**Kick-off: remote-controlled tracked slope flail mower**

Highway and waterway contractors still send people with hand tools onto banks where a tractor would roll over. Our dealers want a remote-controlled, tracked flail mower that they can sell and service themselves. We plan 150 a year.

**Work**
- Mows along banks of up to 55 degrees, with the operator up to 100 m away.
- Cuts a swath of at least 1.2 m, at heights from 25 to 75 mm.
- Travels at 6 km/h.
- The cutting head follows the ground by itself, including 12 degrees of tilt each way, and lifts 200 mm clear.
- 170 mm of ground clearance.
- Two hours of full-power work between refills or charges, far from any mains.
- Dust and chaff all day. Nobody should have to stop and clean the cooling by hand.

**Other tools**
- Dealers' front tools weigh up to 544 kg. They fit four M16 bolts, 300 mm apart across and 147 mm in height, and 3/4 inch flat-face hydraulic couplings. Electrics are 12 V.

**Transport**
- Trailer bed 3.2 x 2.0 m; 1,800 kg ready to work.
- With the head off, it passes a 1.4 m gate.

**Safety and service**
- A lost radio link or a pressed stop button stops everything, and the machine stays where it is on the bank. No single fault may defeat that.
- Fingers cannot reach any turning part of the cooling or of the cutters' drive.
- One dealer mechanic with hand tools changes cutters, rollers and tracks.

**Money and means**
- Factory cost: EUR 32,000.
- We are steel fabricators. Tooling and fixtures for the whole machine may cost EUR 30,000, and no more.

## Design

**What a 55-degree bank asks for**

I take 1,505 kg as the working mass. Along the slope, 55 degrees pulls with 1,505 x 9.81 x sin 55 = 12.1 kN. Two tracks on a 149 mm pitch radius then need 900 N m each if the machine steers straight up.

Sideways, it rolls over once its centre of mass stands higher than half its width divided by tan 55. That ratio settles the layout.

**Wide on the bank, narrow at the gate**

A fixed machine that passes a 1.4 m gate has 700 mm from its middle to the track's edge. Its centre of mass must stay under 700 / 1.43 = 490 mm, with a crankshaft at 625 mm and a radiator above that. Fixed at full width, it misses the gate.

So each track slides 250 mm. Run out, the tracks' edges stand at 865 mm, and the limit rises to 606 mm.

Each track hangs on two 80 x 6 mm square beams, in 100 x 5 mm sleeves that cross the hull. The two sides' beams are staggered, so each keeps about 400 mm in its sleeve when run out. With the whole weight on one track, 14.8 kN at 444 mm from the outer pads bends two beams with 3.3 kN m each, or about 100 MPa at the pad holes. Nine acetal pads per beam do the sliding. Each is faced to suit its welded frame, so the sleeves' bores need no machining.

A 40/25 ram per side pulls 15 kN at 200 bar. I estimate 13 kN of drag with the head raised, which is a thin margin. The drag must be measured before release, and a larger bore chosen if it proves higher.

**Diesel and oil**

Two hours at 30 kW is 60 kWh. A battery of that size weighs some 400 kg and would take about half of the cost target. A three-cylinder diesel needs about 18 litres of fuel.

A shaft or belt from engine to head would have to follow lift, roll and tool changes. Hoses do that easily, and the dealers' tools need oil anyway, so the engine drives a stack of SAE-flanged pumps: a tandem for the tracks, one for the tool and a gear pump for the rams. To keep the length down, the oil tank lies under the pumps and the fuel tank on a bridge over them.

Each wheel drive has a 25 cm3 motor and an 18:1 gearbox. At 200 bar, less 15%, it gives 1,200 N m, and at 280 bar 1,700, against the 900 needed. Its spring brake holds 1,500 N m. At 125 rpm, 13 teeth of 72 mm pitch make 7 km/h.

**Track frames that come apart**

Each frame is a box, open below: a 15 mm inner plate, a 10 mm outer plate, a roof, ties and a ram anchor. A lower roller drops out, and the upper one lifts out, when its one through bolt is drawn, and shims at its ends take up what the welds stray.

The idler sits in a sliding yoke. The brake circuit's 30 bar push it forward with 3.8 kN through a check valve, and a gas accumulator charged to 130 bar lets it recoil from 16 kN. To change a track, the mechanic opens one valve behind a cover and pushes the idler back 45 mm.

**Carrying the head and letting it float**

Two 20 mm plate arms turn on 35 mm pins low on the hull. At the tool plate, the heaviest tool asks for 5,340 N x 0.70 m = 3.7 kN m. Two 50/30 rams pull 25 kN each on at least 190 mm, so they give 9.5 kN m. The spare serves tools whose mass lies far forward.

When mowing, a float valve joins the rams to an accumulator. It takes part of the head's weight, and the rear roller carries the rest.

Roll is free. A 50 mm pin carries the weight, and four studs on a 130 mm radius, in curved slots, take the overhang and stop the roll at 14 degrees. The hydraulic motor makes the head's right end heavy. Two coil springs of about 6 N/mm balance it, which costs less than a roll ram with its valve.

**Rotor**

The rotor is a 114.3 x 6 mm tube with 24 pairs of Y flails in a helix. A 20 cm3 motor gives 86 N m at 2,890 rpm, or 26 kW before losses, through a band of three V-belts. The tips run at 53 m/s on a radius of 176 mm. A direct drive on the rotor's end would widen the head by the motor's length; beside the belts, the motor lies inboard above the shell.

Blades of 450 HB plate swing on case-hardened bushes, so the blade, which is changed anyway, wears first. Both edges cut, as the rotor runs either way.

**Air through chaff**

A plain fan would pack the radiator's 2 mm screen, and someone would have to climb down and clean it. This one turns its blades over on command and blows the screen clear. Spacer, belt and fan come out through the cage's left side with the radiator still full.

**Plate, tube and bar**

At 150 a year and EUR 30,000 of tooling, castings and a moulded hood are out: a few moulds would use up the budget. Hull, arms, frames and head are mostly laser-cut S355, folded where needed and welded. The hull's sides are 8 mm and its belly 6. The hood and doors are 2 mm DC01, in flat facets with few bends.

Welding distorts, so the pivot bosses go in with 2 mm of stock in their bores and are bored in line afterwards. The rotor's stubs are turned and ground.

Engine, pumps, drives, rams, tracks and their rollers are catalogue parts, which also keeps dealers supplied.

**Hoses, wires and stopping**

The track hoses leave through the sloping tail and lie in a level loop of 95 mm radius, which rolls as the track moves out. The head's hoses run in one wrapped arch from bulkhead couplings on the hull.

The stop button has two contacts, each with its own relay, and the relays' contacts lie in series. The radio's watchdog holds one relay and the controller the other. Either relay centres the pumps, puts the brakes on and cuts the fuel. The controller arms again only after both have shown that they opened.

**Building and opening it**

The lift frame goes on the welded hull first, then the track frames with drives, idlers and tracks. The oil tank, the engine with its pumps, the bridge and the fuel tank are lowered in. Cooler, hoop, finished head and covers follow. In service the hood tips forward, the doors swing out, and two belly hatches open under the tank and the widening rams.

**Against the brief**

- 55 degrees along a bank: to be tested on a tilt table and on wet grass. The centre of mass must prove to lie under 606 mm, less a margin for ruts still to be set, and the lugs must hold 12.1 kN sideways. That is 1.4 times what presses them into the turf, so they need steel spikes. Straight up, the last roller stands only 470 mm behind the middle of the tracks' ground contact, so I expect a lower limit there. Straight down it may be lower still, as the raised head hangs ahead of the front idlers. The controller's tilt sensor must stop the machine short of either.
- Range of 100 m: to be tested. The aerial stands on top of the cooler housing.
- Swath: met, about 1.39 m. Cutting heights: met in three steps, about 20, 50 and 85 mm.
- Speed: met, 7 km/h on the level. The engine cannot feed rotor and tracks in full together, so travel slows in heavy growth.
- Tilt: met, 14 degrees. Lift: met on level ground, about 250 mm under the roller at its lowest setting. Missed across the steepest bank, where the springs tip the raised head toward its stop and may leave only about 90 mm at one end. A small cylinder must lock the roll before lifting, at part of what the springs save. Following the ground: to be tested.
- Ground clearance: met under the hull, 191 mm at the hatch screws. Missed under the lift frame, which comes down to about 135 mm while the head mows at its lowest setting. Its lower edge must rise by 36 mm, and the rib and stud slots close above that edge must move with it, unless the buyer, who is still to be asked, exempts what runs behind the roller.
- Two hours: not shown yet. Brim-full, 20.6 litres at about 9 litres an hour last 2.3 hours, but the tank needs some air, and across the steepest bank the pick-up hose as drawn leaves about 1.7 litres. It must become some 80 mm longer, and the engine's consumption be measured.
- Cooling in chaff: to be tested.
- Tool of 544 kg: met for lifting, with its centre up to 0.8 m ahead of the tool plate. Missed for tipping forward: about the front idlers, 544 x 1.39 = 756 kg m stand against less than 1,505 x 0.47 = 707, for the 1,505 kg still count the mower head. A tail weight must be worked out for that case and tested, and must come off for the trailer, whose 1,800 kg it may break together with the tool. Bolts, couplings and 12 V: met.
- Trailer: met, 2.84 x 1.76 m and 1,505 kg. The steelwork's mass is an estimate, but 130 kg more would still pass.
- Gate: met, 1,258 mm. The head alone is 1.65 m wide.
- Stopping: two electrical channels are provided; to be tested. Missed if one brake fails while the machine points up or down a steep bank: at 55 degrees the other track would need 1,800 N m, and its brake holds 1,500. Even a stronger one would let the machine swing round that track, so each drive needs a second, separate brake that holds its track alone.
- Fingers: cage and guard slots are 8 mm wide, and the belt guard stands 7 mm off the head; to be checked with a test finger. Missed ahead of the fan's guard: even with the doors shut, a hand can pass between a door's rear edge and the cage to the turning spacer and the engine's belt. A screwed, slotted guard must enclose spacer and belt, for open doors too.
- Service by one mechanic: to be tested. The pushed-back idler gives about 90 mm of track slack, and I estimate that 83 are needed.
- Cost and tooling: not costed. A priced parts list and a list of fixtures must be set against both limits. Flat plate, folded covers, catalogue hydraulics and balance springs serve them.

The weakest point is the head's mouth. With the flap shut, the curtain still ends more than 200 mm above the skids' soles. Stones can leave there, so people must stay well clear ahead until a longer curtain has been tried. It must reach the soles and pass a thrown-object test. None of these changes, from the spikes on, is drawn in the model below, and all of them hold up its release.

design.py (build123d, millimetres) builds the pieces and their assembly, and ends with product, the parts list, where each made piece names the folder of its shop programs. Its other words: bodies: what moves as one, the first standing still; joins: how the copies of a body hold; joints: a tree, each at 0 in the pose drawn; loops: pins that close a linkage; couples: gears, screws, belts and cables; rolls: how it runs on the floor; springs: their two ends; cables: drawn only; order: each copy with the way it comes from, and how far; show: about six seconds of the product at work; along: threaded on before the wire is fixed; yearly: how many are made in a year; spec: the ratings, loads, sizes and flows of such a product; drives: what moves each axis; tools: tool points with their payload. Part 1 of 6:

FILE: design.py
"""Remote-controlled tracked slope flail mower. x forward, y to the left, z up; the tracks stand run out, the head floats and its flap is open."""

import contextlib
import functools
import math
from collections import defaultdict

from build123d import *


X, Y, Z = Vector(1, 0, 0), Vector(0, 1, 0), Vector(0, 0, 1)
SIDES = {"right": -1, "left": 1}
CLEAR = {3: 3.4, 5: 5.5, 6: 6.6, 8: 9, 10: 11, 12: 13.5, 14: 15.5, 16: 17.5}  # clearance holes
TAPPED = 30  # depth of the M12 holes in the ends of pins and shafts
CLINCH_HOLE = 6.4  # for M5 self-clinching nuts
WELD_PLAY = 0.2  # round a boss or tube that is welded into a cut hole

# Hull; lines are (x, z)
HULL_HALF, HULL_T, HULL_TOP = 330, 8, 625
HULL_IN = HULL_HALF - HULL_T
FLOOR_T, FLOOR_R = 6, 14
TAIL_X, TAIL_Z, NOSE_Z = -778, 600, 572
TAIL_LINE = [(TAIL_X, TAIL_Z), (-600, TAIL_Z), (-480, 460), (-390, 400), (-302, 400)]
BELLY_LINE = [(-303, 412), (-235, 200), (600, 200), (770, 400), (770, 465), (742, NOSE_Z), (688, NOSE_Z)]
HULL_RIM = [(520, NOSE_Z), (480, 600), (200, 600), (200, HULL_TOP), (TAIL_X, HULL_TOP)]
HOSE_HOLE, HOSE_HOLE_Y, HOSE_HOLE_SIZE = (-435, 430), 180, (60, 130)  # for the tracks' hoses
LIFT_HOLE, LIFT_HOLE_D = (272, 505), 40  # for the lift rams' hoses
SILL_FROM, SILL_TO, SILL_T = -447, 151, 4
SILL_LINE = [(HULL_HALF, 509), (416, 603), (416, HULL_TOP)]  # (y, z)
SHELF_T, SHELF_IN, SHELF_TO = 6, 234, 38
LEDGE_T, POST_T = 6, 5
NOSE_LINE = [(718, 704), (718, 640), (741, NOSE_Z + 1)]
SLEEVE, SLEEVE_WALL, SLEEVE_R, TUBE_PLAY = 100, 5, 10, 1  # the windows leave room for the largest tubes of EN 10219
BEAM, BEAM_WALL, BEAM_LONG, BEAM_Z = 80, 6, 725, 275
BEAM_CAP_T, BEAM_CAP_DEEP = 4, 5  # a cap shuts each beam against the track's mud, and lies so deep in its mouth
SLEEVE_DRAIN, SLEEVE_DRAINS = 6, [(34, y) for y in (-300, 300)]  # in a sleeve's floor, inside the hull and beside the pads' way; it breathes through them too
SLEEVES_X = (-125, 200)  # each is the middle of two sleeves that lie side by side
BEAMS_X = {name: [x + side * SLEEVE / 2 for x in SLEEVES_X] for name, side in SIDES.items()}  # staggered, so that each beam can cross the hull
PAD_D, PAD_SPIGOT, PAD_PLAY = 55, 16, 0.5  # wear pads on the beams
PAD_T = (SLEEVE - BEAM) / 2 - SLEEVE_WALL - PAD_PLAY
PADS = [*((turn, z) for z in (358, BEAM_LONG - 32) for turn in (0, 90, 180, 270)), (90, 416)]  # round a beam and along it; the two outer ones on top carry the machine
WIPER_T, SLEEVE_COVER_T, SLEEVE_COVER_BOLTS = 3, 5, (170, 122)
HATCHES_X, HATCH_HOLE, HATCH_T, HATCH_SCREWS = (38, 450), 210, 4, (236, 180)  # under the widening rams and under the oil tank
SUMP_PLUG_X = -335
WIDEN, WIDEN_X, WIDEN_BOLTS = 250, {"right": 7, "left": 68}, 72
WIDEN_BORE, WIDEN_ROD, WIDEN_BARREL, WIDEN_GLAND, WIDEN_FLANGE, FLOAT_LONG = 40, 25, 325, 28, 20, 40

# Tracks; y counts from the middle of a track
TRACK_Y, TRACK_WIDE, LINKS, CARCASS, CORD, LUG = 740, 250, 44, 30, 12, 35
GUIDE_IN, GUIDE_OUT, GUIDE_HIGH = 14, 34, 28
SPROCKET, SPROCKET_R, SPROCKET_TEETH, SPROCKET_T, SPROCKET_TIP = (-620, 315), 137, 13, 20, 161
IDLER, IDLER_R, IDLER_T, IDLER_HUB, IDLER_HALF = (492, 190), 125, 25, 90, 58
ROLLER_R, ROLLER_PITCH, ROLLER_HALF, ROLLER_WAIST = 70, 225, 78, 38
ROLLERS = [(-450 + k * ROLLER_PITCH, CARCASS + LUG + ROLLER_R) for k in range(4)]
TOP_ROLLER, TOP_ROLLER_R = (-200, 397), 55
TRACK_WHEELS = [(*SPROCKET, SPROCKET_R), (*TOP_ROLLER, TOP_ROLLER_R), (*IDLER, IDLER_R), (*ROLLERS[0], ROLLER_R)]
FRAME_HALF, OUTER_T, INNER_T = 86, 10, 15
SPINDLE_D, SEAL_CAP_D, ROLLER_BOLT = 36, 62, 240
SPINDLE_SHIM = 2  # at each end of a spindle; the packs are made up to suit the welded frame or fork, which may be 3 narrower or wider
ROOF_LINE, ROOF_T = [(-135, 358), (308, 300), (322, 270)], 6
FRAME_TIES, TIE_SIZE = [(312, 137), (-370, 228)], (20, 20)  # the front one lies close under the rails, out of the guide teeth's way
ANCHOR_X, ANCHOR_T, TENSION_Z, TENSION_BARREL, TENSION = 102, 20, 222, 150, (-45, 10)
FRAME_NOSE = IDLER[0] + TENSION[0] + IDLER_R - 12  # the side plates end inside the track when the idler is right back
FRAME_FRONT = [(-250, 424), (-172, 424), (-148, 369), (430, 290), (FRAME_NOSE, 228), (FRAME_NOSE, 152), (510, 90)]
OUTER_LINE = [(-505, 90), (-522, 150), (-445, 230), (-450, 405), *FRAME_FRONT]
INNER_LINE = [(-505, 90), (-715, 270, 60), (-700, 412, 60), *FRAME_FRONT]
FRAME_COVERS, FRAME_COVER_SIZE, FRAME_COVER_T, FRAME_COVER_BOLTS = [(-356, 308), (8, 253)], (128, 136), 4, 104
FRAME_WINDOW = (76, 104)  # behind each cover: to the pilot hose, and to the tensioner's release valve
SCALLOPS = [(70, 165), (70, 165), (50, 107)]  # width and top of the notches between the rollers
TIE_DOWNS, PILOT_HOLE = [(-250, 256), (295, 256)], (-310, 290)
HUB_D, HUB_PILOT, SPROCKET_PCD, DRIVE_PCD, DRIVE_NECK, DRIVE_BOLTS = 200, 160, 183, 128, 100, 8
DOWEL_D, DOWEL_LONG, DOWEL_TURN = 10, 30, 67.5  # a round dowel and a diamond pin for each wheel drive, between its bolts
DIAMOND_D, DIAMOND_LAND, DIAMOND_WAIST = 9.9, 2, 8  # the diamond pin's head: over its lands, their width, and across its relieved sides
YOKE_X, YOKE_T, YOKE_HIGH, YOKE_IN, YOKE_NOSE, RAIL_T, RAIL_X = 336, 20, 50, 64, 40, 12, (300, 555)
RAIL_PLAY, IDLER_AXLE = (1.4, 0.1), 30  # under and over the yoke, which the ground lifts
TENSION_BORE, TENSION_ROD, TENSION_THREAD, RECOIL_U, RECOIL_BOLTS = 40, 25, 18, 175, [(0, -14), (0, 14)]
RELEASE_DEEP, RELEASE_THREAD = 44, 14  # the release valve's place under the frame's roof, and its thread's length

# Engine and oil supply
CRANK, ADAPTER_T, ADAPTER_D, ADAPTER_PCD, SAE_5 = (110, 625), 15, 356, 333.4, 314.3  # SAE 5 flywheel housing to SAE J617
SAE_B, SAE_B_BOLTS, SAE_A, SAE_A_BOLTS, PUMP_FLANGE = 101.6, 146, 82.55, 106.4, 14  # pump flanges to SAE J744
TRAVEL_PUMP, TOOL_PUMP, GEAR_PUMP, PUMP_PORTS = 280, 170, 85, 44
MOUNTS_X, MOUNT_Y, MOUNT_Z, MOUNT_HIGH, FOOT_T, BRACKET_T = (-330, 50), 200, 480, 40, 10, 12
MOUNT_BOLTS, MOUNT_BASE_T = 76, 4
FAN, FAN_D, FAN_HUB, FAN_PCD, FAN_PILOT = (-625, 880), 400, 50, 76, 30
FAN_SPACER, SPACER_D, SPACER_FLANGE, SPACER_T = 135, 44, 100, 8  # with it unbolted, the engine's belt comes off
FAN_GUARD_X, GUARD_GAP, GUARD_TAB = -560, 7, (22, 30)  # the blades reach -583 as they turn over
GUARD_SCREW_X, GUARD_SCREWS_Z, GUARD_SCREW_Y = FAN_GUARD_X - 16, (715, 925), 107.5  # between the cage's slots
FAN_RING, FAN_RING_LONG, FAN_HOSE_X, FAN_UNION_X = 420, 35, -679, -685  # three fifths of the blades' depth run in the ring
ENGINE_ROOM = 10  # between the engine, which its mounts stop after 2, and what is fixed to the hull
INTAKE, INTAKE_D, INTAKE_Z, INTAKE_CAP = (30, -80), 60, 1165, 112  # 17 from the hoop; at the mounts' stops it moves 10
TANK_T, TANK_HALF, TANK_TOP, LID_T, LID_HALF = 3, 250, 500, 5, 286
TANK_LINE = [(308, TANK_TOP), (308, 240), (610, 240), (676, 320), (676, TANK_TOP)]
CLEAN_OUT, CLEAN_OUT_D, CLEAN_OUT_BOLTS = 130, 190, (160, 8, 22.5)  # the opening, its cover, and the circle of its bolts
TANK_RING_T, GASKET_T, GASKET_SQUEEZE, TANK_COVER_T, PLUG_THREAD = 12, 2, 0.4, 8, 16
TANK_BOLTS, TANK_RAIL_T = [(x, y) for x in (330, 640) for y in (-272, 272)], 12
TANK_BOSSES, BOSS_HIGH, BOSS_THREAD, DIP_Z = [(625, -185), (625, 185), (545, 150)], 20, 30, 400  # filler, filter, drains
DRAIN_DIP_Z, LID_NOTCH = 280, (365, 605)  # the drains end under the oil on any bank; the notches pass the coupler plate
BRIDGE_X, BRIDGE_TOP, BRIDGE_T, BRIDGE_FOOT, BRIDGE_BOLTS = (205, 470), 750, 4, 545, [(235, 560), (440, 575)]
FUEL_HALF, FUEL_TOP, FUEL_BOSSES = 255, 925, [(270, 150), (330, 0)]  # filler, pick-up
FUEL_FLOOR, FUEL_FLOOR_HALF, FUEL_BOLTS = BRIDGE_TOP + LID_T, 285, [(x, y) for x in (225, 450) for y in (-272, 272)]
FUEL_LINE = [(212, FUEL_FLOOR), (212, FUEL_TOP), (463, FUEL_TOP), (463, FUEL_FLOOR)]
FUEL_DRAIN, DRAIN_BOSS = (400, FUEL_FLOOR + 19), 14
UNIT_Z, VALVE_X, VALVE_BOLTS, CONTROLLER_X, RECEIVER_X = 675, 312, 160, 292, 422
UNIT_SCREWS, EAR_T = {"Controller": (120, 104), "Receiver": (60, 104)}, 3
VALVES, VALVE_ROWS, FLAP_PORTS = {"brake": -80, "lift": -40, "flap": 0, "right": 40, "left": 80}, (22, 50), (-23, 23)  # places on the manifold
COIL_D, COIL_LONG, COIL_ROWS = 30, 55, (-27, 5, 37)
COILS = [(x, y) for name, x in VALVES.items() for y in (COIL_ROWS if name == "brake" else COIL_ROWS[1:])]  # out and in for each ram; the brake's column has the unloader and the fan too
FLOAT_AT, FLOAT_BOLTS, FLOAT_PORTS = (270, 270), [(-15, 26), (15, 26)], (-13, 13)
VESSEL_NECK, VESSEL_D, VESSEL_LONG, VESSEL_HIGH = (25, 325), 167, 269, 98  # the float's accumulator lies on the left shelf
CLAMPS_X, CLAMP_SCREWS, CLAMP_FOOT_T = (-148, -58), [(-26, -30), (26, 30)], 5
BATTERY_AT, BATTERY_SIZE, STRAP_BOLTS = (-292, -328), (242, 175, 190), 282  # case L2 to EN 50342
STRAP_PAD, STRAP_PADS_APART, STRAP_GAP, STRAP_PLAY = (30, 36), 200, 10, 0.5  # two pads, 20 thick when free, are squeezed into that gap, and hold a battery that is up to 4 lower
BOX_AT, BOX_SIZE, BOX_BOLTS, BOX_POST = (-48, -330), (124, 160, 56), [(-70, 30), (70, -30)], 10
GLANDS = {"lamps": (-30, 19), "supply": (0, 19), "valves": (30, 19), "panel": (-15, 42), "signals": (15, 42)}  # (x, z) on the box
BOARD_SIZE, BOARD_T, BOARD_HOLES = (96, 132), 1.6, (86, 122)
TERMINALS, TERMINAL_PITCH = {"controller": (-35, 5), "panel": (-8.4, 6), "receiver": (23.3, 3)}, 5.08  # the board's far row: x of the first way, and ways
BATTERY_POST, PINCH_BOLT, ISOLATOR_AT = (98, 62), (24, 12), (-380, 370)
COUPLER_X, COUPLER_T, COUPLER_THREAD = 498, 6, 34  # 16 of thread stay free for the unions of the hoses
COUPLER_END = COUPLER_X + COUPLER_T - COUPLER_THREAD
MAIN_COUPLER, SMALL_COUPLER = dict(d=44, thread=24, long=140), dict(d=28, thread=16, long=115)
ARCH = [(715, -352, 626), (843, -372, 650), (910, -385, 767), (990, -410, 905), (1105, -440, 978), (1215, -440, 972), (1315, -430, 905), (1364, -420, 805), (1356, -410, 725), (1318, -395, 645), (1285, -385, 590)]
ARCH_D, ARCH_FREE, WRAP_TURNS = 76, 0.22, 24
FLAP_HOSES, FLAP_HOSES_D = [(1291, -387, 601), (1284, -368, 530), (1312, -322, 496), (1368, -268, 508), (1418, -236, 536)], 34
MAIN_COUPLERS, SMALL_COUPLERS = [(-372, 640), (-319, 640)], [(-387, 585), (-347, 585)]  # (y, z)
DRAIN_COUPLER, HEAD_SOCKET, COUPLER_PLATE_IN = (-279, 612), (-279, 652), -260  # for the motor's case drain and for the flap's switch

# Hoop and covers; sizes of covers are those of the sheet's inner face
HOOP_X, HOOP_WIDE, HOOP_DEEP, HOOP_WALL, HOOP_HALF, HOOP_TOP, HOOP_R = 117, 70, 65, 6, 391.5, 1272.5, 155
WIRE_Y, WIRE_Z, WIRE_HOLE = 130, 780, 20  # holes for the lamps' leads
HOOP_VENT = 6
GUSSET_WIDE, GUSSET_T, GUSSET_TURNS, GUSSET_PLUGS, PLUG_WELD_D = 44, 4, (-10, 35, 80), (7, 44), 20  # a plate on the front of each bend
SEAT_T, SEAT_BOLTS = 12, [(x, y) for x in (-59, 59) for y in (-92, -12)]
HOOP_FOOT = HULL_TOP + 2 * SEAT_T
SKIN_T, BODY_HALF, CREASE_Z, ROOF_HALF, ROOF_Z = 2, 422, 1030, 261, 1182
HOOD_REAR, HOOD_PEAK, HOOD_CORNER, HOOD_BROW, HOOD_NOSE = 158, 207, 479, (639, 940), (772, 714)
NOSE_HALF, BROW_R, CHEEK_R = 286, 80, 70
HOOD_EDGE = [(HOOD_REAR + 12, 594), (514, 537, 10), (519, 664, 28), (690, 668), (757, 696), (800, 696), (800, ROOF_Z), (HOOD_PEAK, ROOF_Z), (HOOD_REAR, CREASE_Z), (HOOD_REAR, 690)]
DOOR_EDGE = [(76, 626), (76, 1179), (-295, 1179), (-235, 1079, 20), (-258, CREASE_Z - 6), (SILL_FROM, 872, 20), (SILL_FROM, 626, 10)]
HANDLE_U, HANDLE_HOLES = 153, 117
HINGE_U, HINGE_DEEP, HINGE_Y, HINGE_LUGS, LEAF_T, LEAF_BOLT_U, KNUCKLE_D = 204, 54, 125, 70, 8, 213, 24
LUGS_Y, LUG_TAB = [side * HINGE_Y + dy for side in (-1, 1) for dy in (-HINGE_LUGS / 2, HINGE_LUGS / 2)], (697, 712)  # the tab stands in a slot of the hull
STAY_U, STAY_DEEP, STAY_FOOT, STAY_Y, STAY_LUG_T, STAY_SEAT = 283, 30, (597, 880), 310, 10, 10  # the upper eye lies under the bonnet
STAY_L, STAY_STROKE, STAY_ROD, STAY_TUBE, STAY_BODY, STAY_PIN, STAY_EYE, STAY_T, STAY_END = 265, 100, 6, 15, 130, 6.1, 12, 6, 16  # gas spring 6/15
DOOR_HINGE_X, DOOR_HINGES_Z, HINGE_SCREWS = 79, (697, 942), (16, 16)
LATCH_Z, HOOD_LATCH_X, DOOR_LATCH_X, LATCH_REACH, LATCH_SCREWS, LATCH_PIN = 700, 134, -520, 100, 16, 12
COOLER_HALF, COOLER_T, COOLER_FRONT, COOLER_TOP = 268, 3, -655, 1200
COOLER_FOOT = TAIL_Z + FLOOR_T
RADIATOR_X, RADIATOR_Z, SHROUD_FOOT, SHROUD_REAR = -740, 930, 653, -690
COOLER_BOLTS = [(x, side * (COOLER_HALF + 15)) for x in (-762, -668) for side in SIDES.values()]  # close to the frame's walls and to the ends of its feet
RADIATOR_BOLTS = [(-726, 895 + dz) for dz in (-230, 0, 230)]
NECK_Y, UPPER_NECK, LOWER_NECK = 150, (-615, 1166), (-515, 632)  # the radiator's necks end past the frame and the fan's guard, where a hand reaches them
WATER_NECK, OIL_NECK, WATER_HOSE, HOSE_LAP = 30, 22, 38, 35
HEADER_X, HEADER_SIZE, HEADER_SCREWS = -602, (94, 90, 85), (66, 110)
CAGE_FRONT, CAGE_TOP, CAGE_SHOULDER, CAGE_FOOT = -455, 1140, 45, 640
CAGE_COLUMNS, CAGE_ROWS = [(COOLER_FRONT + 16 + 59 * k, COOLER_FRONT + 66 + 59 * k) for k in range(3)], range(670, 1070, 30)
PANEL_LAP, PANEL_Y = 28, 197  # the cage's left side is a panel, screwed over the frame and over the cage's top
PANEL_SIDE_SCREWS, PANEL_TOP_SCREWS = [(COOLER_FRONT - PANEL_LAP / 2, z) for z in (665, 1055)], [(x, PANEL_Y) for x in (-600, -490)]
STOP_AT, KEY_AT = (-535, 995), (-535, 1045)
BEACON_X, TOP_COVER_REAR, TOP_COVER_BOLTS, TAB_Y, TAB_Z, BEACON_T = -400, -297, [(-278, -22), (-278, 22)], 200, 1268, 6
AERIAL_AT = (-728, -100)
GUARD_LINE = [(-782, 612), (-822, 612), (-966, 953), (-966, 1256), (-842, 1260), (-784, 1204)]
GUARD_HINGE_X, GUARD_FITTINGS_Z, GUARD_LATCH_X = -780, (700, 1162), -700
HOOD_SWING, DOOR_SWING, GUARD_SWING, LATCH_SWING = 45.5, 172, 100.5, 176
LAMP_X, LAMP_Y, LAMP_Z, LAMP_FOOT = 182, 226, 1262, 1200
VENT_T, VENT_LAP, VENT_R = 1.5, 10, 12
VENT_HOLES, INLET_HOLES = (7, 16), (16, 20)
INLETS = ("Guard back vent", "Guard lower vent")  # 0.13 m2 open, for the radiator's air, whose own screen stops the chaff

# Lift
PIVOT, PIVOT_D, ARM_IN, ARM_T, BOSS_IN, CAP_T = (380, 255), 35, 336, 20, 270, 12
ARM_BOSS, BORE_STOCK, BORE_RELIEF = 30, 2, 6  # the bosses are welded in with that stock, and then bored in line
ARM_OUT = ARM_IN + ARM_T
LIFT_BASE, LIFT_EYE, DOUBLER_T, STUB_D, STUB_PROUD = (450, 470), (930, 420), 15, 60, 6
LIFT_RAM = dict(bore=50, rod=30, pin=30, wide=18, closed=420, stroke=150, ports=X)
BALL_D, BALL_WIDE, BALL_EYE = 40.7, 22, 66  # the rams' eyes hold spherical plain bearings GE 30 ES-2RS to ISO 12240-1
STUB_SHOULDER = ARM_OUT + 4.5
LIFT_RAM_Y = STUB_SHOULDER + BALL_WIDE / 2
CROSS_TUBE, CROSS_D = (900, 320), 88.9
FACE_X, FACE_T, WEAR_T, TOOL_T, HEAD_PLATE_T = 1043, 15, 5, 20, 12
TOOL_X = FACE_X + FACE_T + WEAR_T
ROLL_Z, ROLL_POSE, ROLL_LIMIT, ROLL_PIN, ROLL_BOSS, FACE_HALF = 340, 5, 14, 50, 25, 150
FACE_RIB_Z, FACE_RIB_T, FACE_RIB_DEEP = 139, 10, 70  # one above the roll's slots and one under them, from arm to arm
STUD_R, STUD_TURNS, STUD_D, STUD_FOOT = 130, (32, 148, 212, 328), 30, 24  # two studs above the pin and two under it take the head's overhang
THRUST_T, SHIM_T, ROLL_PLAY = 3, 1.5, 0.3  # the shims are chosen to leave that play
STUD_LONG = WEAR_T + FACE_T + THRUST_T + ROLL_PLAY - SHIM_T
HEAD_BOLTS = [(y, z) for y in (-150, 150) for z in (275, 422)]
SPRING_TOP, SPRING_FOOT, SPRINGS_X, SPRING_LUG_X, SPRING_PIN, SPRING_SEAT = (-125, 525), (-560, 420), (1140, 1188), 1103, 25, 20
SPRING_PIN_END = SPRINGS_X[-1] + 25
SPRING_D, SPRING_WIRE, SPRING_COILS, SPRING_FREE = 44, 6.3, 48, 360  # the pair carries the motor's side of the head, so that it floats level; wound just open, with no initial tension

# Flail head, drawn level; (x, z)
HEAD_HALF, END_T, SHELL_T, SHELL_R = 730, 8, 4, 200
HEAD_IN = HEAD_HALF - END_T
ROTOR, ROTOR_D, ROTOR_WALL, ROTOR_HALF, JOURNAL = (1450, 282), 114.3, 6, 705, 40
STATIONS, STATION_PITCH, STATION_TURN, FLAIL_PIN_R = 24, 58, 195, 85
FLAIL_T, FLAIL_WIDE, FLAIL_SHANK, FLAIL_FOOT, FLAIL_BEND, FLAIL_BEVEL, FLAIL_LAND = 5, 40, 52, 44, 35, 30, 0.5
FLAIL_BUSH, LUG_GAP, LUG_T = 18, 12, 6
FLAIL_BOLT, FLAIL_BOLT_SHANK = 45, 25  # the plain shank reaches through both lugs
ROTOR_FLOAT, ROLLER_FLOAT = 5, 3  # between a shoulder and its bearing, for what the weldments stray: at the rotor's left end, and at each end of the roller
DISC_Y, DISC_T = ROTOR_HALF - 10, 4
WEIGHT_R, WEIGHT_SPAN, WEIGHT_T, WEIGHT_TURN = 86, 113, 15, 90 - STATION_TURN / 2  # two weights cancel the rocking couple of the helix
SHELL_LINE = [(ROTOR[0] - SHELL_R, 190), (ROTOR[0] - SHELL_R, 520, SHELL_R), (1520, 472, 20), (1659, 530)]
HEAD_BEAM, HEAD_BEAM_SIZE = (1135, 350), 80
RIBS_Y = (30, 500)
BELT_CENTRES, BELT_ANGLE, PULLEY_D, PULLEY_WIDE, PULLEY_BORE, PULLEY_IN = 321, 118.5, 145.6, 50, 35, 785  # pitch diameter 140
MOTOR_SHIFT = (-32, 20)  # to lay the belt on over both rims, and to take it up
GROOVES, GROOVE_TOP, GROOVE_DEEP, GROOVE_ANGLE = (10, 25, 40), 12.9, 14, 38  # SPA to ISO 4183
KEY_WIDE, KEY_HIGH, KEY_LONG, KEY_DEEP, KEY_PLAY, HUB_KEYWAY = 10, 8, 36, 5, 0.04, 3.3  # DIN 6885
PULLEY_SEAT, ROTOR_SEAT = PULLEY_BORE - 0.03, JOURNAL - 0.01  # f6; h6, which the bearings need for this speed
MOTOR_PLATE_Y, MOTOR_PLATE_T = -622, 12
ROTOR_PLUG, ROLLER_PLUG, PLUG_PLAY = 80, 40, 0.1  # how far the stubs reach into their tubes, which are cold-drawn to EN 10305
STUB_SEAT, MOTOR_SEAT = PULLEY_IN - ROTOR_HALF + ROTOR_PLUG, PULLEY_IN + MOTOR_PLATE_Y + MOTOR_PLATE_T  # from the shafts' origins to their pulleys
TOWER_LINE = [(1196, 612), (1222, 700, 60), (1322, 700, 60), (1478, 489)]
BROW_LINE = [(1482, 448, 32), (1585, 408, 32), (1775, 388)]
BROW_ARCH = [(1182, 590), (1218, 690, 66), (1322, 690, 66)]
BROW_WIDE, BELT_GUARD_OUT, BELT_GUARD_IN, GUARD_POST = 60, 855, 737, 124
GUARD_PEGS_U, PEG_D = (100, 280), 20
BELT_GUARD_LINE = [(-92, -96), (424, -81, 78), (424, 81, 78), (-92, 96)]  # along and across the belt
SKID_T, SKID_R, SKID_BOLTS = 6, 262, [(1340, 128), (1617, 185), (1715, 265)]
SKID_LINE = [(1768, 382), (1768, 104, SKID_R), (1300, 104, 48), (1262, 116)]
END_FOOT = SKID_LINE[1][1] + 2
GATE_HALF, GATE_T, GATE_SCREWS = 27, 3, [(ROTOR[0] + dx, 190) for dx in (-45, 45)]
ROTOR_GRUB, ROLLER_GRUB, GRUB_TURNS = 43.2, 30.8, (0, 120)  # set screws of the bearings, from their foot
ROTOR_BEARING_BOLTS, ROLLER_BEARING_BOLTS = 102, 99  # flange units of sizes 208 and 205
REAR_ROLLER, REAR_ROLLER_WALL, REAR_ROLLER_HALF, REAR_JOURNAL = (1150, 120), 5, 675, 25
ROLLER_BOLTS, CUT_STEPS = [(1122, 256), (1188, 256)], (0, 24, 48)  # with the roller on level ground the flails cut at 20, 53 and 87, and the skids are 5 clear or more
FLAP, FLAP_SLOPE, FLAP_BAR, FLAP_T, FLAP_HALF = (1682, 520), 33, 30, 5, 712
FLAP_BAR_HALF = HEAD_IN - 1 - SHIM_T  # a pack of the roll's shims at each end sets the flap's end play to suit the welded head
FLAP_BRACKET_BOLTS = [(1640, 432), (1660, 472)]
CURTAIN_T, CURTAIN_LONG, STRIP_T, STRIP_BOLTS = 6, 206, 4, [(20, -650 + 100 * k) for k in range(14)]
SKIRT_TOP, SKIRT_LONG = 239, 125  # behind the shell, down to the flails' lowest point
FLAP_BASE, FLAP_EYE, FLAP_RAM_Y, FLAP_LUG_T, FLAP_HOLE = (1385, 575), (1654, 572), -100, 12, 20.4
FLAP_RAM = dict(bore=25, rod=16, pin=16, wide=20, closed=269, stroke=50, ports=Y)
FLAG_Y, FLAG_T, FLAG_ARM, SWITCH_R, SWITCH_TURN = -40, 6, (19, 37), 62, 98  # the flag covers the switch only in the last 5 degrees of the flap's way
SWITCH_D, SWITCH_LONG, SWITCH_GAP, SWITCH_NUT, SWITCH_BRACKET_Y = 18, 40, 4, 4, -21

# Standard parts
HEX = {6: (10, 4), 8: (13, 5.3), 10: (16, 6.4), 12: (18, 7.5), 14: (21, 8.8), 16: (24, 10)}  # across flats, head
LOCK_NUT = {6: (5.2, 7), 8: (6.8, 9.2), 10: (8.4, 11.4), 12: (10.8, 14.4), 14: (12.8, 17), 16: (14.8, 19.6)}  # hexagon, overall
THIN_NUT, WASHER = {16: (24, 8), 24: (36, 12)}, {10: (10.5, 20, 2), 12: (13, 24, 2.5), 16: (17, 30, 3)}  # across flats, high; bore, outside, thick
BUTTON = {3: (5.7, 1.65, 2), 5: (9.5, 2.75, 3), 6: (10.5, 3.3, 4), 8: (14, 4.4, 5)}  # head across, high, key


def across(y=0):
    """The plane of a side view, x and z; it faces right."""
    return Plane.XZ.offset(-y)


def along(x=0):
    """The plane of a front view, y and z."""
    return Plane.YZ.offset(x)


def level(z=0):
    return Plane.XY.offset(z)


def polar(centre, r, degrees):
    return centre[0] + r * math.cos(math.radians(degrees)), centre[1] + r * math.sin(math.radians(degrees))


def circle_of(pcd, count, start=0, centre=(0, 0)):
    return [polar(centre, pcd / 2, start + 360 * k / count) for k in range(count)]


def pair(apart, x=0, y=0):
    return [(x - apart / 2, y), (x + apart / 2, y)]


def square_of(long, wide, x=0, y=0):
    return [(x + i * long / 2, y + j * wide / 2) for i, j in ((-1, -1), (1, -1), (1, 1), (-1, 1))]


def outline(points, r=0):
    """A polygon whose corners have the radius r, or their own as a third number."""
    corners, stretches = [Vector(*p[:2]) for p in points], []
    for k, corner in enumerate(corners):
        radius = points[k][2] if len(points[k]) > 2 else r
        back, on = (corners[k - 1] - corner).normalized(), (corners[(k + 1) % len(corners)] - corner).normalized()
        half = math.radians(back.get_angle(on)) / 2
        reach, rise = radius / math.tan(half), radius / math.sin(half) - radius
        stretches.append([corner + back * reach, corner + (back + on).normalized() * rise, corner + on * reach] if reach > 0.01 else [corner])
    with BuildSketch() as sketch:
        with BuildLine():
            for last, this in zip([stretches[-1], *stretches], stretches):
                Line(last[-1], this[0])
                if len(this) > 1:
                    ThreePointArc(*this)
        make_face()
    return sketch.sketch


def rectangle(x0, x1, y0, y1, r=0):
    return outline([(x0, y0), (x1, y0), (x1, y1), (x0, y1)], r)


def discs(d, *spots):
    with BuildSketch() as sketch:
        with Locations(*(spots or [(0, 0)])):
            Circle(d / 2)
    return sketch.sketch


def hexagon(flats, *spots):
    with BuildSketch() as sketch:
        with Locations(*(spots or [(0, 0)])):
            RegularPolygon(flats / 2, 6, major_radius=False)
    return sketch.sketch


def slot(a, b, wide):
    with BuildSketch() as sketch:
        SlotCenterPoint(((a[0] + b[0]) / 2, (a[1] + b[1]) / 2), b, wide)
    return sketch.sketch


def oval(wide, long):
    """A hole that is round, or drawn out along y."""
    return discs(wide) if wide == long else slot((0, (wide - long) / 2), (0, (long - wide) / 2), wide)


def square_tube(long, wide, wall, r):
    return rectangle(-long / 2, long / 2, -wide / 2, wide / 2, r) - rectangle(wall - long / 2, long / 2 - wall, wall - wide / 2, wide / 2 - wall, r - wall)


def beside(points, t, r=0):
    """Both faces of a sheet of thickness t that lies to the left of a line and is bent at its corners, to the inside radius r or their own."""
    line = [Vector(*p[:2]) for p in points]
    ways = [(b - a).normalized() for a, b in zip(line, line[1:])]
    near, far = [], []
    for point, given, before, after in zip(line, points, [ways[0], *ways], [*ways, ways[-1]]):
        other = point + Z.cross(before + after) * (t / (1 + before.dot(after)))
        radius, turn = given[2] if len(given) > 2 else r, before.cross(after).Z
        near.append((point.X, point.Y, radius + t * (turn > 0) if abs(turn) > 1e-9 else 0))
        far.append((other.X, other.Y, radius + t * (turn < 0) if abs(turn) > 1e-9 else 0))
    return near, far


def folded(points, t, r):
    near, far = beside(points, t, r)
    return outline(near + far[::-1])


def half_section(points):
    """The half section (radius, z) of a round piece, to be revolved about z."""
    return Plane.XZ * outline(points)


def steps(*lengths, bore=0, edge=0.8):
    """The half section of a shaft or ring from z = 0 up, as (diameter, length) steps, with its outside edges broken."""
    points, z = [(bore / 2, 0)], 0
    for k, (d, long) in enumerate(lengths):
        low = edge * (k == 0 or lengths[k - 1][0] < d - 3 * edge)
        high = edge * (k == len(lengths) - 1 or lengths[k + 1][0] < d - 3 * edge)
        points += [(d / 2 - low, z), (d / 2, z + low), (d / 2, z + long - high), (d / 2 - high, z + long)]
        z += long
    return half_section(list(dict.fromkeys([*points, (bore / 2, z)])))


def drill(plane, d, spots, deep=60):
    """Holes that reach so deep to both sides of a plane."""
    extrude(plane * discs(d, *spots), deep, both=True, mode=Mode.SUBTRACT)


def block(x0, x1, y0, y1, z0, z1, r=0, mode=Mode.ADD):
    extrude(level(z0) * rectangle(x0, x1, y0, y1, r), z1 - z0, mode=mode)


def barrel(start, way, d, long, mode=Mode.ADD):
    extrude(Plane(start, z_dir=way) * discs(d), long, mode=mode)


def spot(point, way=Z, x_dir=None):
    """The place of a piece whose z axis points that way."""
    return Location(Plane(point, x_dir or (Y if abs(way.X) > 0.9 else X - way * way.X), way))


def side_view(point, y=0):
    return Vector(point[0], y, point[1])


def facet(origin, x_dir, y_dir):
    return Plane(origin, x_dir, Vector(x_dir).cross(Vector(y_dir)))


def ram_swing(pivot, base, eye, ram):
    """How far an arm turns, toward the ram's base and away from it, until the ram's stroke ends."""
    a, b = math.dist(pivot, base), math.dist(pivot, eye)
    drawn, short, long = (math.degrees(math.acos((a**2 + b**2 - c**2) / (2 * a * b))) for c in (math.dist(base, eye), ram["closed"], ram["closed"] + ram["stroke"]))
    return math.floor(10 * (drawn - short)) / 10, math.floor(10 * (long - drawn)) / 10


LIFT_UP, LIFT_DOWN = ram_swing(PIVOT, LIFT_BASE, LIFT_EYE, LIFT_RAM)  # the skids go from 400 over the ground to 300 under it
FLAP_OPEN, FLAP_SHUT = ram_swing(FLAP, FLAP_BASE, FLAP_EYE, FLAP_RAM)
STUDS = [polar((0, ROLL_Z), STUD_R, turn) for turn in STUD_TURNS]
MOTOR = polar(ROTOR, BELT_CENTRES, BELT_ANGLE)
SWITCH, SWITCH_Y = polar(FLAP, SWITCH_R, SWITCH_TURN), FLAG_Y + FLAG_T / 2 + SWITCH_GAP
HEAD = Pos(0, 0, ROLL_Z) * Rot(ROLL_POSE, 0, 0) * Pos(0, 0, -ROLL_Z)
SPRING_ENDS = Vector(0, *SPRING_TOP), (HEAD * Pos(0, *SPRING_FOOT)).position
SPRING_LONG = round((SPRING_ENDS[1] - SPRING_ENDS[0]).length + SPRING_SEAT + SPRING_WIRE + 0.1, 1)

# The facets of the covers, on the right side
FLANK = across(-BODY_HALF)
SHOULDER = facet((0, -BODY_HALF, CREASE_Z), X, (0, BODY_HALF - ROOF_HALF, ROOF_Z - CREASE_Z))
BONNET = facet((HOOD_PEAK, 0, ROOF_Z), (HOOD_BROW[0] - HOOD_PEAK, 0, HOOD_BROW[1] - ROOF_Z), Y)
FRONT = facet(side_view(HOOD_BROW), side_view(HOOD_NOSE) - side_view(HOOD_BROW), Y)
CHEEK = facet((HOOD_CORNER, -BODY_HALF, 0), (HOOD_NOSE[0] - HOOD_CORNER, BODY_HALF - NOSE_HALF, 0), Z)
GUARD_FLANK = across(SKIN_T - COOLER_HALF)
GUARD_SLOPE, GUARD_BACK, GUARD_BROW = (facet(side_view(GUARD_LINE[k]), side_view(GUARD_LINE[k + 1]) - side_view(GUARD_LINE[k]), Y) for k in (1, 2, 4))
TAIL_SLOPE = facet(side_view(HOSE_HOLE), side_view(TAIL_LINE[3]) - side_view(TAIL_LINE[2]), Y)
FRAME_ROOF = facet(side_view(ROOF_LINE[0]), side_view(ROOF_LINE[1]) - side_view(ROOF_LINE[0]), Y)
SHELL_BACK = facet((SHELL_LINE[0][0] - SHELL_T, 0, SKIRT_TOP), -Z, -Y)
HOOD_AXIS = FRONT.from_local_coords((HINGE_U, 0, -HINGE_DEEP))
STAY_TOP = tuple(BONNET.from_local_coords((STAY_U, 0, -STAY_DEEP)))[::2]

# Vents: facet, and the window's corners on it
FRONT_VENT_HALF = [(48, 190), (68, 232), (155, 215), (152, 105), (200, 46)]
VENTS = {
    "Hood side vent": (FLANK, [(206, 978), (426, 982), (438, 598), (282, 622), (276, 778), (208, 846)]),
    "Hood shoulder vent": (SHOULDER, [(205, 50), (320, 56), (216, 172)]),
    "Cheek vent": (CHEEK, [(41, 948), (219, 706), (48, 708)]),
    "Upper bonnet vent": (BONNET, [(55, -235), (168, -290), (240, -232), (236, -42), (57, -42)]),
    "Lower bonnet vent": (BONNET, [(312, -326), (456, -272), (456, -160), (428, -50), (345, -40), (338, -112), (310, -140)]),
    "Front vent": (FRONT, [*FRONT_VENT_HALF, *((u, -v) for u, v in FRONT_VENT_HALF[::-1])]),
    "Door vent": (FLANK, [(-253, 964), (-388, 846), (-388, 682), (-42, 682), (-33, 802), (22, 858), (15, 964)]),
    "Door shoulder vent": (SHOULDER, [(-182, 45), (40, 48), (-18, 168), (-206, 168)]),
    "Guard side vent": (GUARD_FLANK, [(-932, 1228), (-922, 950), (-803, 952), (-803, 1112), (-836, 1144), (-838, 1226)]),
    "Guard brow vent": (GUARD_BROW, square_of(44, 430, 42)),
    "Guard back vent": (GUARD_BACK, square_of(250, 470, 152)),
    "Guard lower vent": (GUARD_SLOPE, square_of(230, 470, 228)),
}


def cut_windows(*names):
    for name in names:
        plane, corners = VENTS[name]
        extrude(plane * outline(corners, VENT_R), 2 * SKIN_T, both=True, mode=Mode.SUBTRACT)


def hinge_screws(x, heights):
    return [(x, z + dz) for z in heights for dz in (-HINGE_SCREWS[1], HINGE_SCREWS[1])]


def latch_screws(x, heights):
    return [(x, z + dz) for z in heights for dz in (-LATCH_SCREWS, LATCH_SCREWS)]


HOOP_SCREWS = hinge_screws(DOOR_HINGE_X + HINGE_SCREWS[0] + 3 - HOOP_X, DOOR_HINGES_Z) + latch_screws(HOOD_LATCH_X - HOOP_X, [LATCH_Z])


# Hoop and covers


def make_hoop():
    with BuildPart() as hoop:
        with BuildLine(along()) as path:
            FilletPolyline((-HOOP_HALF, HOOP_FOOT), (-HOOP_HALF, HOOP_TOP), (HOOP_HALF, HOOP_TOP), (HOOP_HALF, HOOP_FOOT), radius=HOOP_R)
        sweep(Pos(0, -HOOP_HALF, HOOP_FOOT) * square_tube(HOOP_WIDE, HOOP_DEEP, HOOP_WALL, 9), path.line)
        for side in SIDES.values():
            drill(across(side * (HOOP_HALF + HOOP_DEEP / 2)), 5, HOOP_SCREWS, 10)
        drill(along(-HOOP_WIDE / 2), 6, pair(2 * TAB_Y, 0, TAB_Z), 10)
        drill(along(-HOOP_WIDE / 2), WIRE_HOLE, [(-HOOP_HALF, WIRE_Z)], 10)
        drill(along(HOOP_WIDE / 2), WIRE_HOLE, pair(2 * WIRE_Y, 0, HOOP_TOP), 10)
        drill(along(HOOP_WIDE / 2), HOOP_VENT, [(0, HOOP_TOP)], 10)
    return hoop.part


def make_hoop_gusset():
    """About the centre of a bend of the hoop; it is plug-welded through its holes."""
    sector = outline([(0, 0), *(polar((0, 0), 2 * HOOP_R, turn) for turn in GUSSET_TURNS)])
    with BuildPart() as gusset:
        extrude((discs(2 * HOOP_R + GUSSET_WIDE) - discs(2 * HOOP_R - GUSSET_WIDE)) & sector, GUSSET_T / 2, both=True)
        fillet(gusset.edges().filter_by(Axis.Z), 10)
        drill(level(), PLUG_WELD_D, [polar((0, 0), HOOP_R, turn) for turn in GUSSET_PLUGS])
    return gusset.part


def hoop_pad():
    """The outline of a foot of the hoop and of its seat, about the middle of the left leg."""
    return outline([(-77, -110), (77, -110), (77, 12), (35, 12, 3), (35, 32.5, 3), (-35, 32.5, 3), (-35, 12, 3), (-77, 12)], 8)


def make_hoop_foot():
    with BuildPart() as foot:
        extrude(hoop_pad(), SEAT_T)
        drill(level(), CLEAR[12], SEAT_BOLTS)
        drill(level(), 16, [(0, 0)])  # vents the tube
    return foot.part


def make_hoop_seat():
    with BuildPart() as seat:
        extrude(hoop_pad(), SEAT_T)
        drill(level(), 12, SEAT_BOLTS)
    return seat.part


def make_lamp_bracket():
    with BuildPart() as bracket:
        extrude(across() * folded([(0, 85), (0, -4), (46, -4)], 4, 8), 18, both=True)
        drill(level(), CLEAR[8], [(LAMP_X - HOOP_X - HOOP_WIDE / 2, 0)], 10)
    return bracket.part


def body_section():
    """The inside of doors and hood, seen from the front."""
    reach = 1.2  # the shoulders run on past the roof, to be trimmed
    top = (BODY_HALF + reach * (ROOF_HALF - BODY_HALF), CREASE_Z + reach * (ROOF_Z - CREASE_Z))
    half = [(BODY_HALF, 500), (BODY_HALF, CREASE_Z, 4), top]
    return outline([*half, *((-p[0], *p[1:]) for p in half[::-1])])


def cheek_wedge(side):
    """Plane and section of what lies behind a corner of the hood: an upright facet that rolls over into a slanted one."""
    corner, nose, brow = Vector(HOOD_CORNER, side * BODY_HALF, CREASE_Z), side_view(HOOD_NOSE, side * NOSE_HALF), side_view(HOOD_BROW, side * NOSE_HALF)
    plane = Plane(corner, z_dir=nose - corner)
    down, over = (Vector(*tuple(plane.to_local_coords(p))[:2]).normalized() * 1500 for p in (corner - Z, brow))
    behind = (down + over).normalized() * 1500
    return plane * outline([tuple(down)[:2], (0, 0, CHEEK_R), tuple(over)[:2], tuple(over + behind)[:2], tuple(down + behind)[:2]])


@functools.cache
def hood_room():
    with BuildPart() as room:
        extrude(along(100) * body_section(), 750)
        peak = BONNET.from_local_coords((-150, 0))
        extrude(across() * outline([(peak.X, peak.Z), (*HOOD_BROW, BROW_R), (*HOOD_NOSE, 3), (HOOD_NOSE[0], 480), (peak.X, 480)]), 500, both=True, mode=Mode.INTERSECT)
        for side in SIDES.values():
            extrude(cheek_wedge(side), 1200, both=True, mode=Mode.INTERSECT)
        extrude(across() * outline(HOOD_EDGE), 500, both=True, mode=Mode.INTERSECT)
        for side in SIDES.values():  # a relief where four creases meet
            corner, nose = Vector(HOOD_CORNER, side * BODY_HALF, CREASE_Z), side_view(HOOD_NOSE, side * NOSE_HALF)
            barrel(corner + (nose - corner).normalized() * 2, corner - nose, 40, 15, Mode.SUBTRACT)
    return room.part


def make_hood_top():
    with BuildPart() as top:
        thicken([f for f in hood_room().faces() if abs(f.normal_at().Y) < 0.001 and f.normal_at().X > 0.4 and f.normal_at().Z > -0.001], SKIN_T)
        for name in ("Upper bonnet vent", "Lower bonnet vent"):
            window = outline(VENTS[name][1], VENT_R)
            extrude(BONNET * (window + window.mirror(Plane.XZ)), 2 * SKIN_T, both=True, mode=Mode.SUBTRACT)
        cut_windows("Front vent")
        drill(BONNET, CLEAR[6], pair(HANDLE_HOLES, HANDLE_U), 5)
        drill(FRONT, CLEAR[8], [(LEAF_BOLT_U, y) for y in LUGS_Y], 5)
    return top.part


@functools.cache
def make_right_hood_cheek():
    with BuildPart() as cheek:
        add(Solid.thicken(Shell([f for f in hood_room().faces() if f.normal_at().Y < -0.1 and f.normal_at().X > 0.1 and f.area > 600]), SKIN_T))
        cut_windows("Cheek vent")
    return cheek.part


@functools.cache
def make_right_hood_side():
    with BuildPart() as side:
        add(Solid.thicken(Shell([f for f in hood_room().faces() if f.normal_at().Y < -0.1 and abs(f.normal_at().X) < 0.001]), SKIN_T))
        cut_windows("Hood side vent", "Hood shoulder vent")
        drill(FLANK, CLINCH_HOLE, latch_screws(HOOD_LATCH_X + LATCH_REACH, [LATCH_Z]), 5)
    return side.part


@functools.cache
def door_room():
    with BuildPart() as room:
        extrude(along(-500) * body_section(), 600)
        extrude(across() * outline(DOOR_EDGE), 500, both=True, mode=Mode.INTERSECT)
    return room.part


@functools.cache
def make_right_door():
    with BuildPart() as door:
        thicken([f for f in door_room().faces() if f.normal_at().Y < -0.1], SKIN_T)
        cut_windows("Door vent", "Door shoulder vent")
        drill(FLANK, CLINCH_HOLE, hinge_screws(DOOR_HINGE_X - HINGE_SCREWS[0], DOOR_HINGES_Z) + latch_screws(DOOR_LATCH_X + LATCH_REACH, [LATCH_Z]), 5)
    return door.part


def left_hand(piece):
    with BuildPart() as left:
        mirror(piece, Plane.XZ)
    return left.part


def make_left_hood_cheek():
    return left_hand(make_right_hood_cheek())


def make_left_hood_side():
    return left_hand(make_right_hood_side())


def make_left_door():
    return left_hand(make_right_door())


def vent_holes(name):
    """The middles of a vent's holes: staggered rows that keep inside its window."""
    corners = VENTS[name][1]
    edges = [(Vector(*a), Vector(*b)) for a, b in zip(corners, [*corners[1:], corners[0]])]
    (u0, u1), (v0, v1) = ((min(values), max(values)) for values in zip(*corners))
    size, pitch = INLET_HOLES if name in INLETS else VENT_HOLES
    rise, holes = pitch * math.sqrt(3) / 2, []
    rows, columns = int((v1 - v0) / rise / 2) + 1, int((u1 - u0) / pitch / 2) + 1
    for row in range(-rows, rows + 1):
        for column in range(-columns, columns + 1):
            p = Vector((u0 + u1) / 2 + pitch * (column + row % 2 / 2), (v0 + v1) / 2 + rise * row)
            inside = sum((a.Y > p.Y) != (b.Y > p.Y) and p.X < a.X + (p.Y - a.Y) * (b.X - a.X) / (b.Y - a.Y) for a, b in edges) % 2
            if inside and all((a + (b - a) * min(max((p - a).dot(b - a) / (b - a).dot(b - a), 0), 1) - p).length > size / 2 + 3.5 for a, b in edges):
                holes.append((p.X, p.Y))
    return holes


def make_vent(name):
    """A perforated panel that is bonded behind the window of that name."""
    rim = outline(VENTS[name][1], VENT_R).face().outer_wire().offset_2d(VENT_LAP)
    hole = (Rot(0, 0, 30) * hexagon(INLET_HOLES[0]) if name in INLETS else hexagon(VENT_HOLES[0])).face().outer_wire()
    with BuildPart() as vent:
        extrude(level(-VENT_T / 2) * Face(rim, [Pos(*at) * hole for at in vent_holes(name)]), VENT_T, dir=Z, clean=False)
    return vent.part

def make_hood_leaf():
    """In the plane of the hood's front, about the middle of its hinge."""
    corner = HINGE_U - KNUCKLE_D / 2 - LEAF_T
    with BuildPart() as leaf:
        extrude(across() * folded([(corner + 48, 0), (corner, 0), (corner, -HINGE_DEEP - 8)], LEAF_T, 12), HINGE_LUGS / 2 + 12, both=True)
        for side in SIDES.values():
            block(corner - 1, corner + LEAF_T + 3, *sorted((side * 29, side * 60)), -80, -30, mode=Mode.SUBTRACT)
        drill(level(), 8, [(LEAF_BOLT_U, dy) for dy in (-HINGE_LUGS / 2, HINGE_LUGS / 2)], 8)
    return leaf.part


def make_hood_knuckle():
    with BuildPart() as knuckle:
        revolve(steps((KNUCKLE_D, HINGE_LUGS - 9), bore=12.2))
    return knuckle.part


def make_hood_lug():
    with BuildPart() as lug:
        axis, tab = (HOOD_AXIS.X, HOOD_AXIS.Z), [(LUG_TAB[0], 0), (LUG_TAB[0], FLOOR_T), (LUG_TAB[1], FLOOR_T), (LUG_TAB[1], 0)]
        extrude(across() * outline([(690, NOSE_Z), *((x, NOSE_Z - deep) for x, deep in tab), (NOSE_LINE[0][0], NOSE_Z), (*NOSE_LINE[0], 5), (axis[0] + 13, axis[1] + 14, 12), (axis[0] - 13, axis[1] + 14, 12), (axis[0] - 13, 700, 20)]), 4, both=True)
        drill(across(), 12.2, [axis])
    return lug.part


def shouldered_pin(head, d, long, thread):
    """A pin whose head bears at z = 0, with a thread for a lock nut past its shoulder."""
    relief = thread - 0.25 * thread
    total = long + LOCK_NUT[thread][1] + 3
    return Pos(0, 0, -total) * steps((thread, total - long - 4), (relief, 4), (d, long), (head, 5))


def make_hood_pin():
    with BuildPart() as pin:
        revolve(shouldered_pin(20, 12, HINGE_LUGS + 8, 10))
    return pin.part


def make_hood_stay_lug():
    section = facet(BONNET.origin, BONNET.x_dir, BONNET.z_dir)
    with BuildPart() as lug:
        extrude(section * outline([(STAY_U - 38, 0), (STAY_U + 10, 0), (STAY_U + 10, -STAY_DEEP - 10, 9), (STAY_U - 10, -STAY_DEEP - 10, 9)]), STAY_LUG_T / 2, both=True)
        drill(across(), 5, [STAY_TOP])
    return lug.part


def make_bridge_stay_lug():
    """It stands on the front edge of the bridge's left wall."""
    (x, z), edge = STAY_FOOT, BRIDGE_X[1]
    with BuildPart() as lug:
        extrude(across() * outline([(edge, BRIDGE_TOP - 12), (edge, BRIDGE_TOP - 90), (edge + 15, BRIDGE_TOP - 90, 10), (x + 15, z + 2, 9), (x - 2, z + 15, 9)]), STAY_LUG_T / 2, both=True)
        drill(across(), 5, [STAY_FOOT])
    return lug.part


def make_nose_panel():
    with BuildPart() as panel:
        extrude(across() * folded(NOSE_LINE, SKIN_T, 3), 270, both=True)
        for y in LUGS_Y:
            extrude(along(NOSE_LINE[0][0]) * slot((y, 662), (y, 686), 18), 5, both=True, mode=Mode.SUBTRACT)
    return panel.part


def make_top_cover():
    front = HOOP_X - HOOP_WIDE / 2
    with BuildPart() as cover:
        extrude(across() * folded([(TOP_COVER_REAR, ROOF_Z), (front, ROOF_Z), (front, TAB_Z + 14)], SKIN_T, 3), ROOF_HALF - 2, both=True)
        for y0, y1 in ((-300, -TAB_Y - 16), (16 - TAB_Y, TAB_Y - 16), (TAB_Y + 16, 300)):  # two tabs stay, for the hoop
            block(front - 8, front + 5, y0, y1, ROOF_Z - 5, TAB_Z + 20, mode=Mode.SUBTRACT)
        extrude(level(ROOF_Z) * slot(INTAKE, (front + 20, INTAKE[1]), INTAKE_D + 3 * ENGINE_ROOM), 5, both=True, mode=Mode.SUBTRACT)
        drill(along(front), CLEAR[6], pair(2 * TAB_Y, 0, TAB_Z), 5)
        drill(level(ROOF_Z), CLEAR[6], TOP_COVER_BOLTS, 5)
    return cover.part


def cooler_frame(side):
    """One half of the frame round the radiator; the halves meet in a ground weld at the top."""
    line = [(0, COOLER_TOP - COOLER_T), (side * (COOLER_HALF - COOLER_T), COOLER_TOP - COOLER_T), (side * (COOLER_HALF - COOLER_T), COOLER_FOOT), (side * (COOLER_HALF + 48), COOLER_FOOT)]
    extrude(along(TAIL_X) * folded(line[::side], COOLER_T, 4), COOLER_FRONT - TAIL_X)
    drill(level(COOLER_FOOT), CLEAR[8], COOLER_BOLTS, 5)
    drill(across(side * COOLER_HALF), CLEAR[8], RADIATOR_BOLTS, 5)


def make_right_cooler_frame():
    with BuildPart() as frame:
        cooler_frame(-1)
        drill(across(-COOLER_HALF), CLINCH_HOLE, latch_screws(GUARD_LATCH_X, GUARD_FITTINGS_Z), 5)
        drill(level(COOLER_TOP), CLEAR[6], [AERIAL_AT], 5)
    return frame.part


def make_left_cooler_frame():
    with BuildPart() as frame:
        cooler_frame(1)
        drill(across(COOLER_HALF), CLINCH_HOLE, hinge_screws(GUARD_HINGE_X + HINGE_SCREWS[0] + 3, GUARD_FITTINGS_Z) + PANEL_SIDE_SCREWS, 5)
    return frame.part


def make_fan_shroud():
    """Its flanges reach back to the radiator's tanks, so that the fan draws on the whole core."""
    with BuildPart() as shroud:
        extrude(across() * folded([(SHROUD_REAR, SHROUD_FOOT), (COOLER_FRONT, SHROUD_FOOT), (COOLER_FRONT, CAGE_TOP), (SHROUD_REAR, CAGE_TOP)], COOLER_T, 3), COOLER_HALF - COOLER_T, both=True)
        drill(along(COOLER_FRONT), FAN_RING, [(0, FAN[1])], 5)
        drill(level(SHROUD_FOOT), 14, [(FAN_HOSE_X, 0)], 5)
    return shroud.part


def make_fan_ring():
    with BuildPart() as ring:
        extrude(discs(FAN_RING + 2 * COOLER_T) - discs(FAN_RING), FAN_RING_LONG)
    return ring.part


def cut_cage_side(y, slots):
    """The slots of one side, as (column, z), and the holes for the screws of the fan's guard."""
    extrude([(across(y) * rectangle(*column, z - 4, z + 4)).face() for column, z in slots], 5, both=True, mode=Mode.SUBTRACT)
    drill(across(y), CLEAR[5], [(GUARD_SCREW_X, z) for z in GUARD_SCREWS_Z], 5)


def make_fan_cage():
    inside, top = COOLER_HALF - COOLER_T, CAGE_TOP - COOLER_T
    line = [(-inside, CAGE_FOOT), (-inside, top - CAGE_SHOULDER), (CAGE_SHOULDER - inside, top), (PANEL_Y + PANEL_LAP / 2, top)]
    rows = [side * y for y in range(70, 200, 25) for side in SIDES.values() if side * y < PANEL_Y - PANEL_LAP / 2]
    with BuildPart() as cage:
        extrude(along(COOLER_FRONT) * folded(line, COOLER_T, 4), CAGE_FRONT - COOLER_FRONT, dir=X)
        cut_cage_side(-COOLER_HALF, [(column, z) for column in CAGE_COLUMNS for z in CAGE_ROWS if z < 950 or column == CAGE_COLUMNS[0]])
        extrude([(level(CAGE_TOP) * rectangle(*column, y - 4, y + 4)).face() for column in CAGE_COLUMNS for y in rows], 5, both=True, mode=Mode.SUBTRACT)
        drill(across(-COOLER_HALF), 22.4, [STOP_AT, KEY_AT], 5)
        drill(level(CAGE_TOP), CLINCH_HOLE, square_of(*HEADER_SCREWS, HEADER_X) + PANEL_TOP_SCREWS, 5)
        drill(level(CAGE_TOP), CLEAR[5], [(GUARD_SCREW_X, side * GUARD_SCREW_Y) for side in SIDES.values()], 5)
    return cage.part


def make_cage_panel():
    """With it and the guard's halves off, spacer, belt and fan come out to the left; the radiator stays."""
    shoulder, rear = CAGE_SHOULDER + 2, COOLER_FRONT + 1
    line = [(PANEL_Y - PANEL_LAP / 2, CAGE_TOP), (COOLER_HALF - shoulder, CAGE_TOP), (COOLER_HALF, CAGE_TOP - shoulder), (COOLER_HALF, CAGE_FOOT)]
    with BuildPart() as panel:
        extrude(along(rear) * folded(line, COOLER_T, 4), CAGE_FRONT - rear, dir=X)
        block(COOLER_FRONT - PANEL_LAP, rear, COOLER_HALF, COOLER_HALF + COOLER_T, CAGE_FOOT, PANEL_SIDE_SCREWS[1][1] + 25)
        cut_cage_side(COOLER_HALF, [(column, z) for column in CAGE_COLUMNS for z in CAGE_ROWS])
        drill(across(COOLER_HALF), CLEAR[5], PANEL_SIDE_SCREWS, 5)
        drill(level(CAGE_TOP), CLEAR[5], PANEL_TOP_SCREWS, 5)
    return panel.part


def cage_wall(side):
    """How far the inside of the cage's wall, or of its panel, lies from the middle."""
    return COOLER_HALF - COOLER_T * (side < 0)


def fan_guard(side):
    """One half of what closes the cage toward the engine and from below; no finger passes its slots, its edges, or the gap round the spacer."""
    wall, roof, face, foot = cage_wall(side), CAGE_TOP - COOLER_T, FAN_GUARD_X + COOLER_T, SHROUD_FOOT + 4
    half, top, corner, hole = wall - GUARD_GAP, roof - GUARD_GAP, CAGE_SHOULDER - 4, SPACER_D + 2 * ENGINE_ROOM
    wide, rear = GUARD_TAB[0], FAN_GUARD_X - GUARD_TAB[1]
    slots = [(y, z) for y in range(31, half - 30, 48) for z in range(678, top - 12, 12) if y + z < 1310 and math.hypot(y - 21.5, z - FAN[1]) > hole / 2 + 10]
    extrude(across(side * 0.5) * folded([(COOLER_FRONT + 1, foot), (face, foot), (face, top)], COOLER_T, 3), half - 0.5, dir=Y * side)
    extrude(along(face) * outline([(side * half, top - corner), (side * half, top), (side * (half - corner), top)]), 5, both=True, mode=Mode.SUBTRACT)
    for z in GUARD_SCREWS_Z:
        extrude(level(z) * folded([(face, side * half), (face, side * wall), (rear, side * wall)][::side], COOLER_T, 3), wide / 2, both=True)
    extrude(across(side * GUARD_SCREW_Y) * folded([(face, top), (face, roof), (rear, roof)], COOLER_T, 3), wide / 2, both=True)
    drill(across(side * wall), CLINCH_HOLE, [(GUARD_SCREW_X, z) for z in GUARD_SCREWS_Z], 5)
    drill(level(roof), CLINCH_HOLE, [(GUARD_SCREW_X, side * GUARD_SCREW_Y)], 5)
    drill(along(face), hole, [(0, FAN[1])], 5)
    extrude([(along(face) * outline(square_of(43, 8, side * y, z))).face() for y, z in slots], 5, both=True, mode=Mode.SUBTRACT)


def make_right_fan_guard():
    with BuildPart() as guard:
        fan_guard(-1)
    return guard.part


def make_left_fan_guard():
    with BuildPart() as guard:
        fan_guard(1)
    return guard.part


def make_switch_plate():
    with BuildPart() as plate:
        extrude(across() * rectangle(STOP_AT[0] - 46, STOP_AT[0] + 50, STOP_AT[1] - 28, KEY_AT[1] + 24, 5), 1, both=True)
        drill(across(), 22.4, [STOP_AT, KEY_AT])
    return plate.part
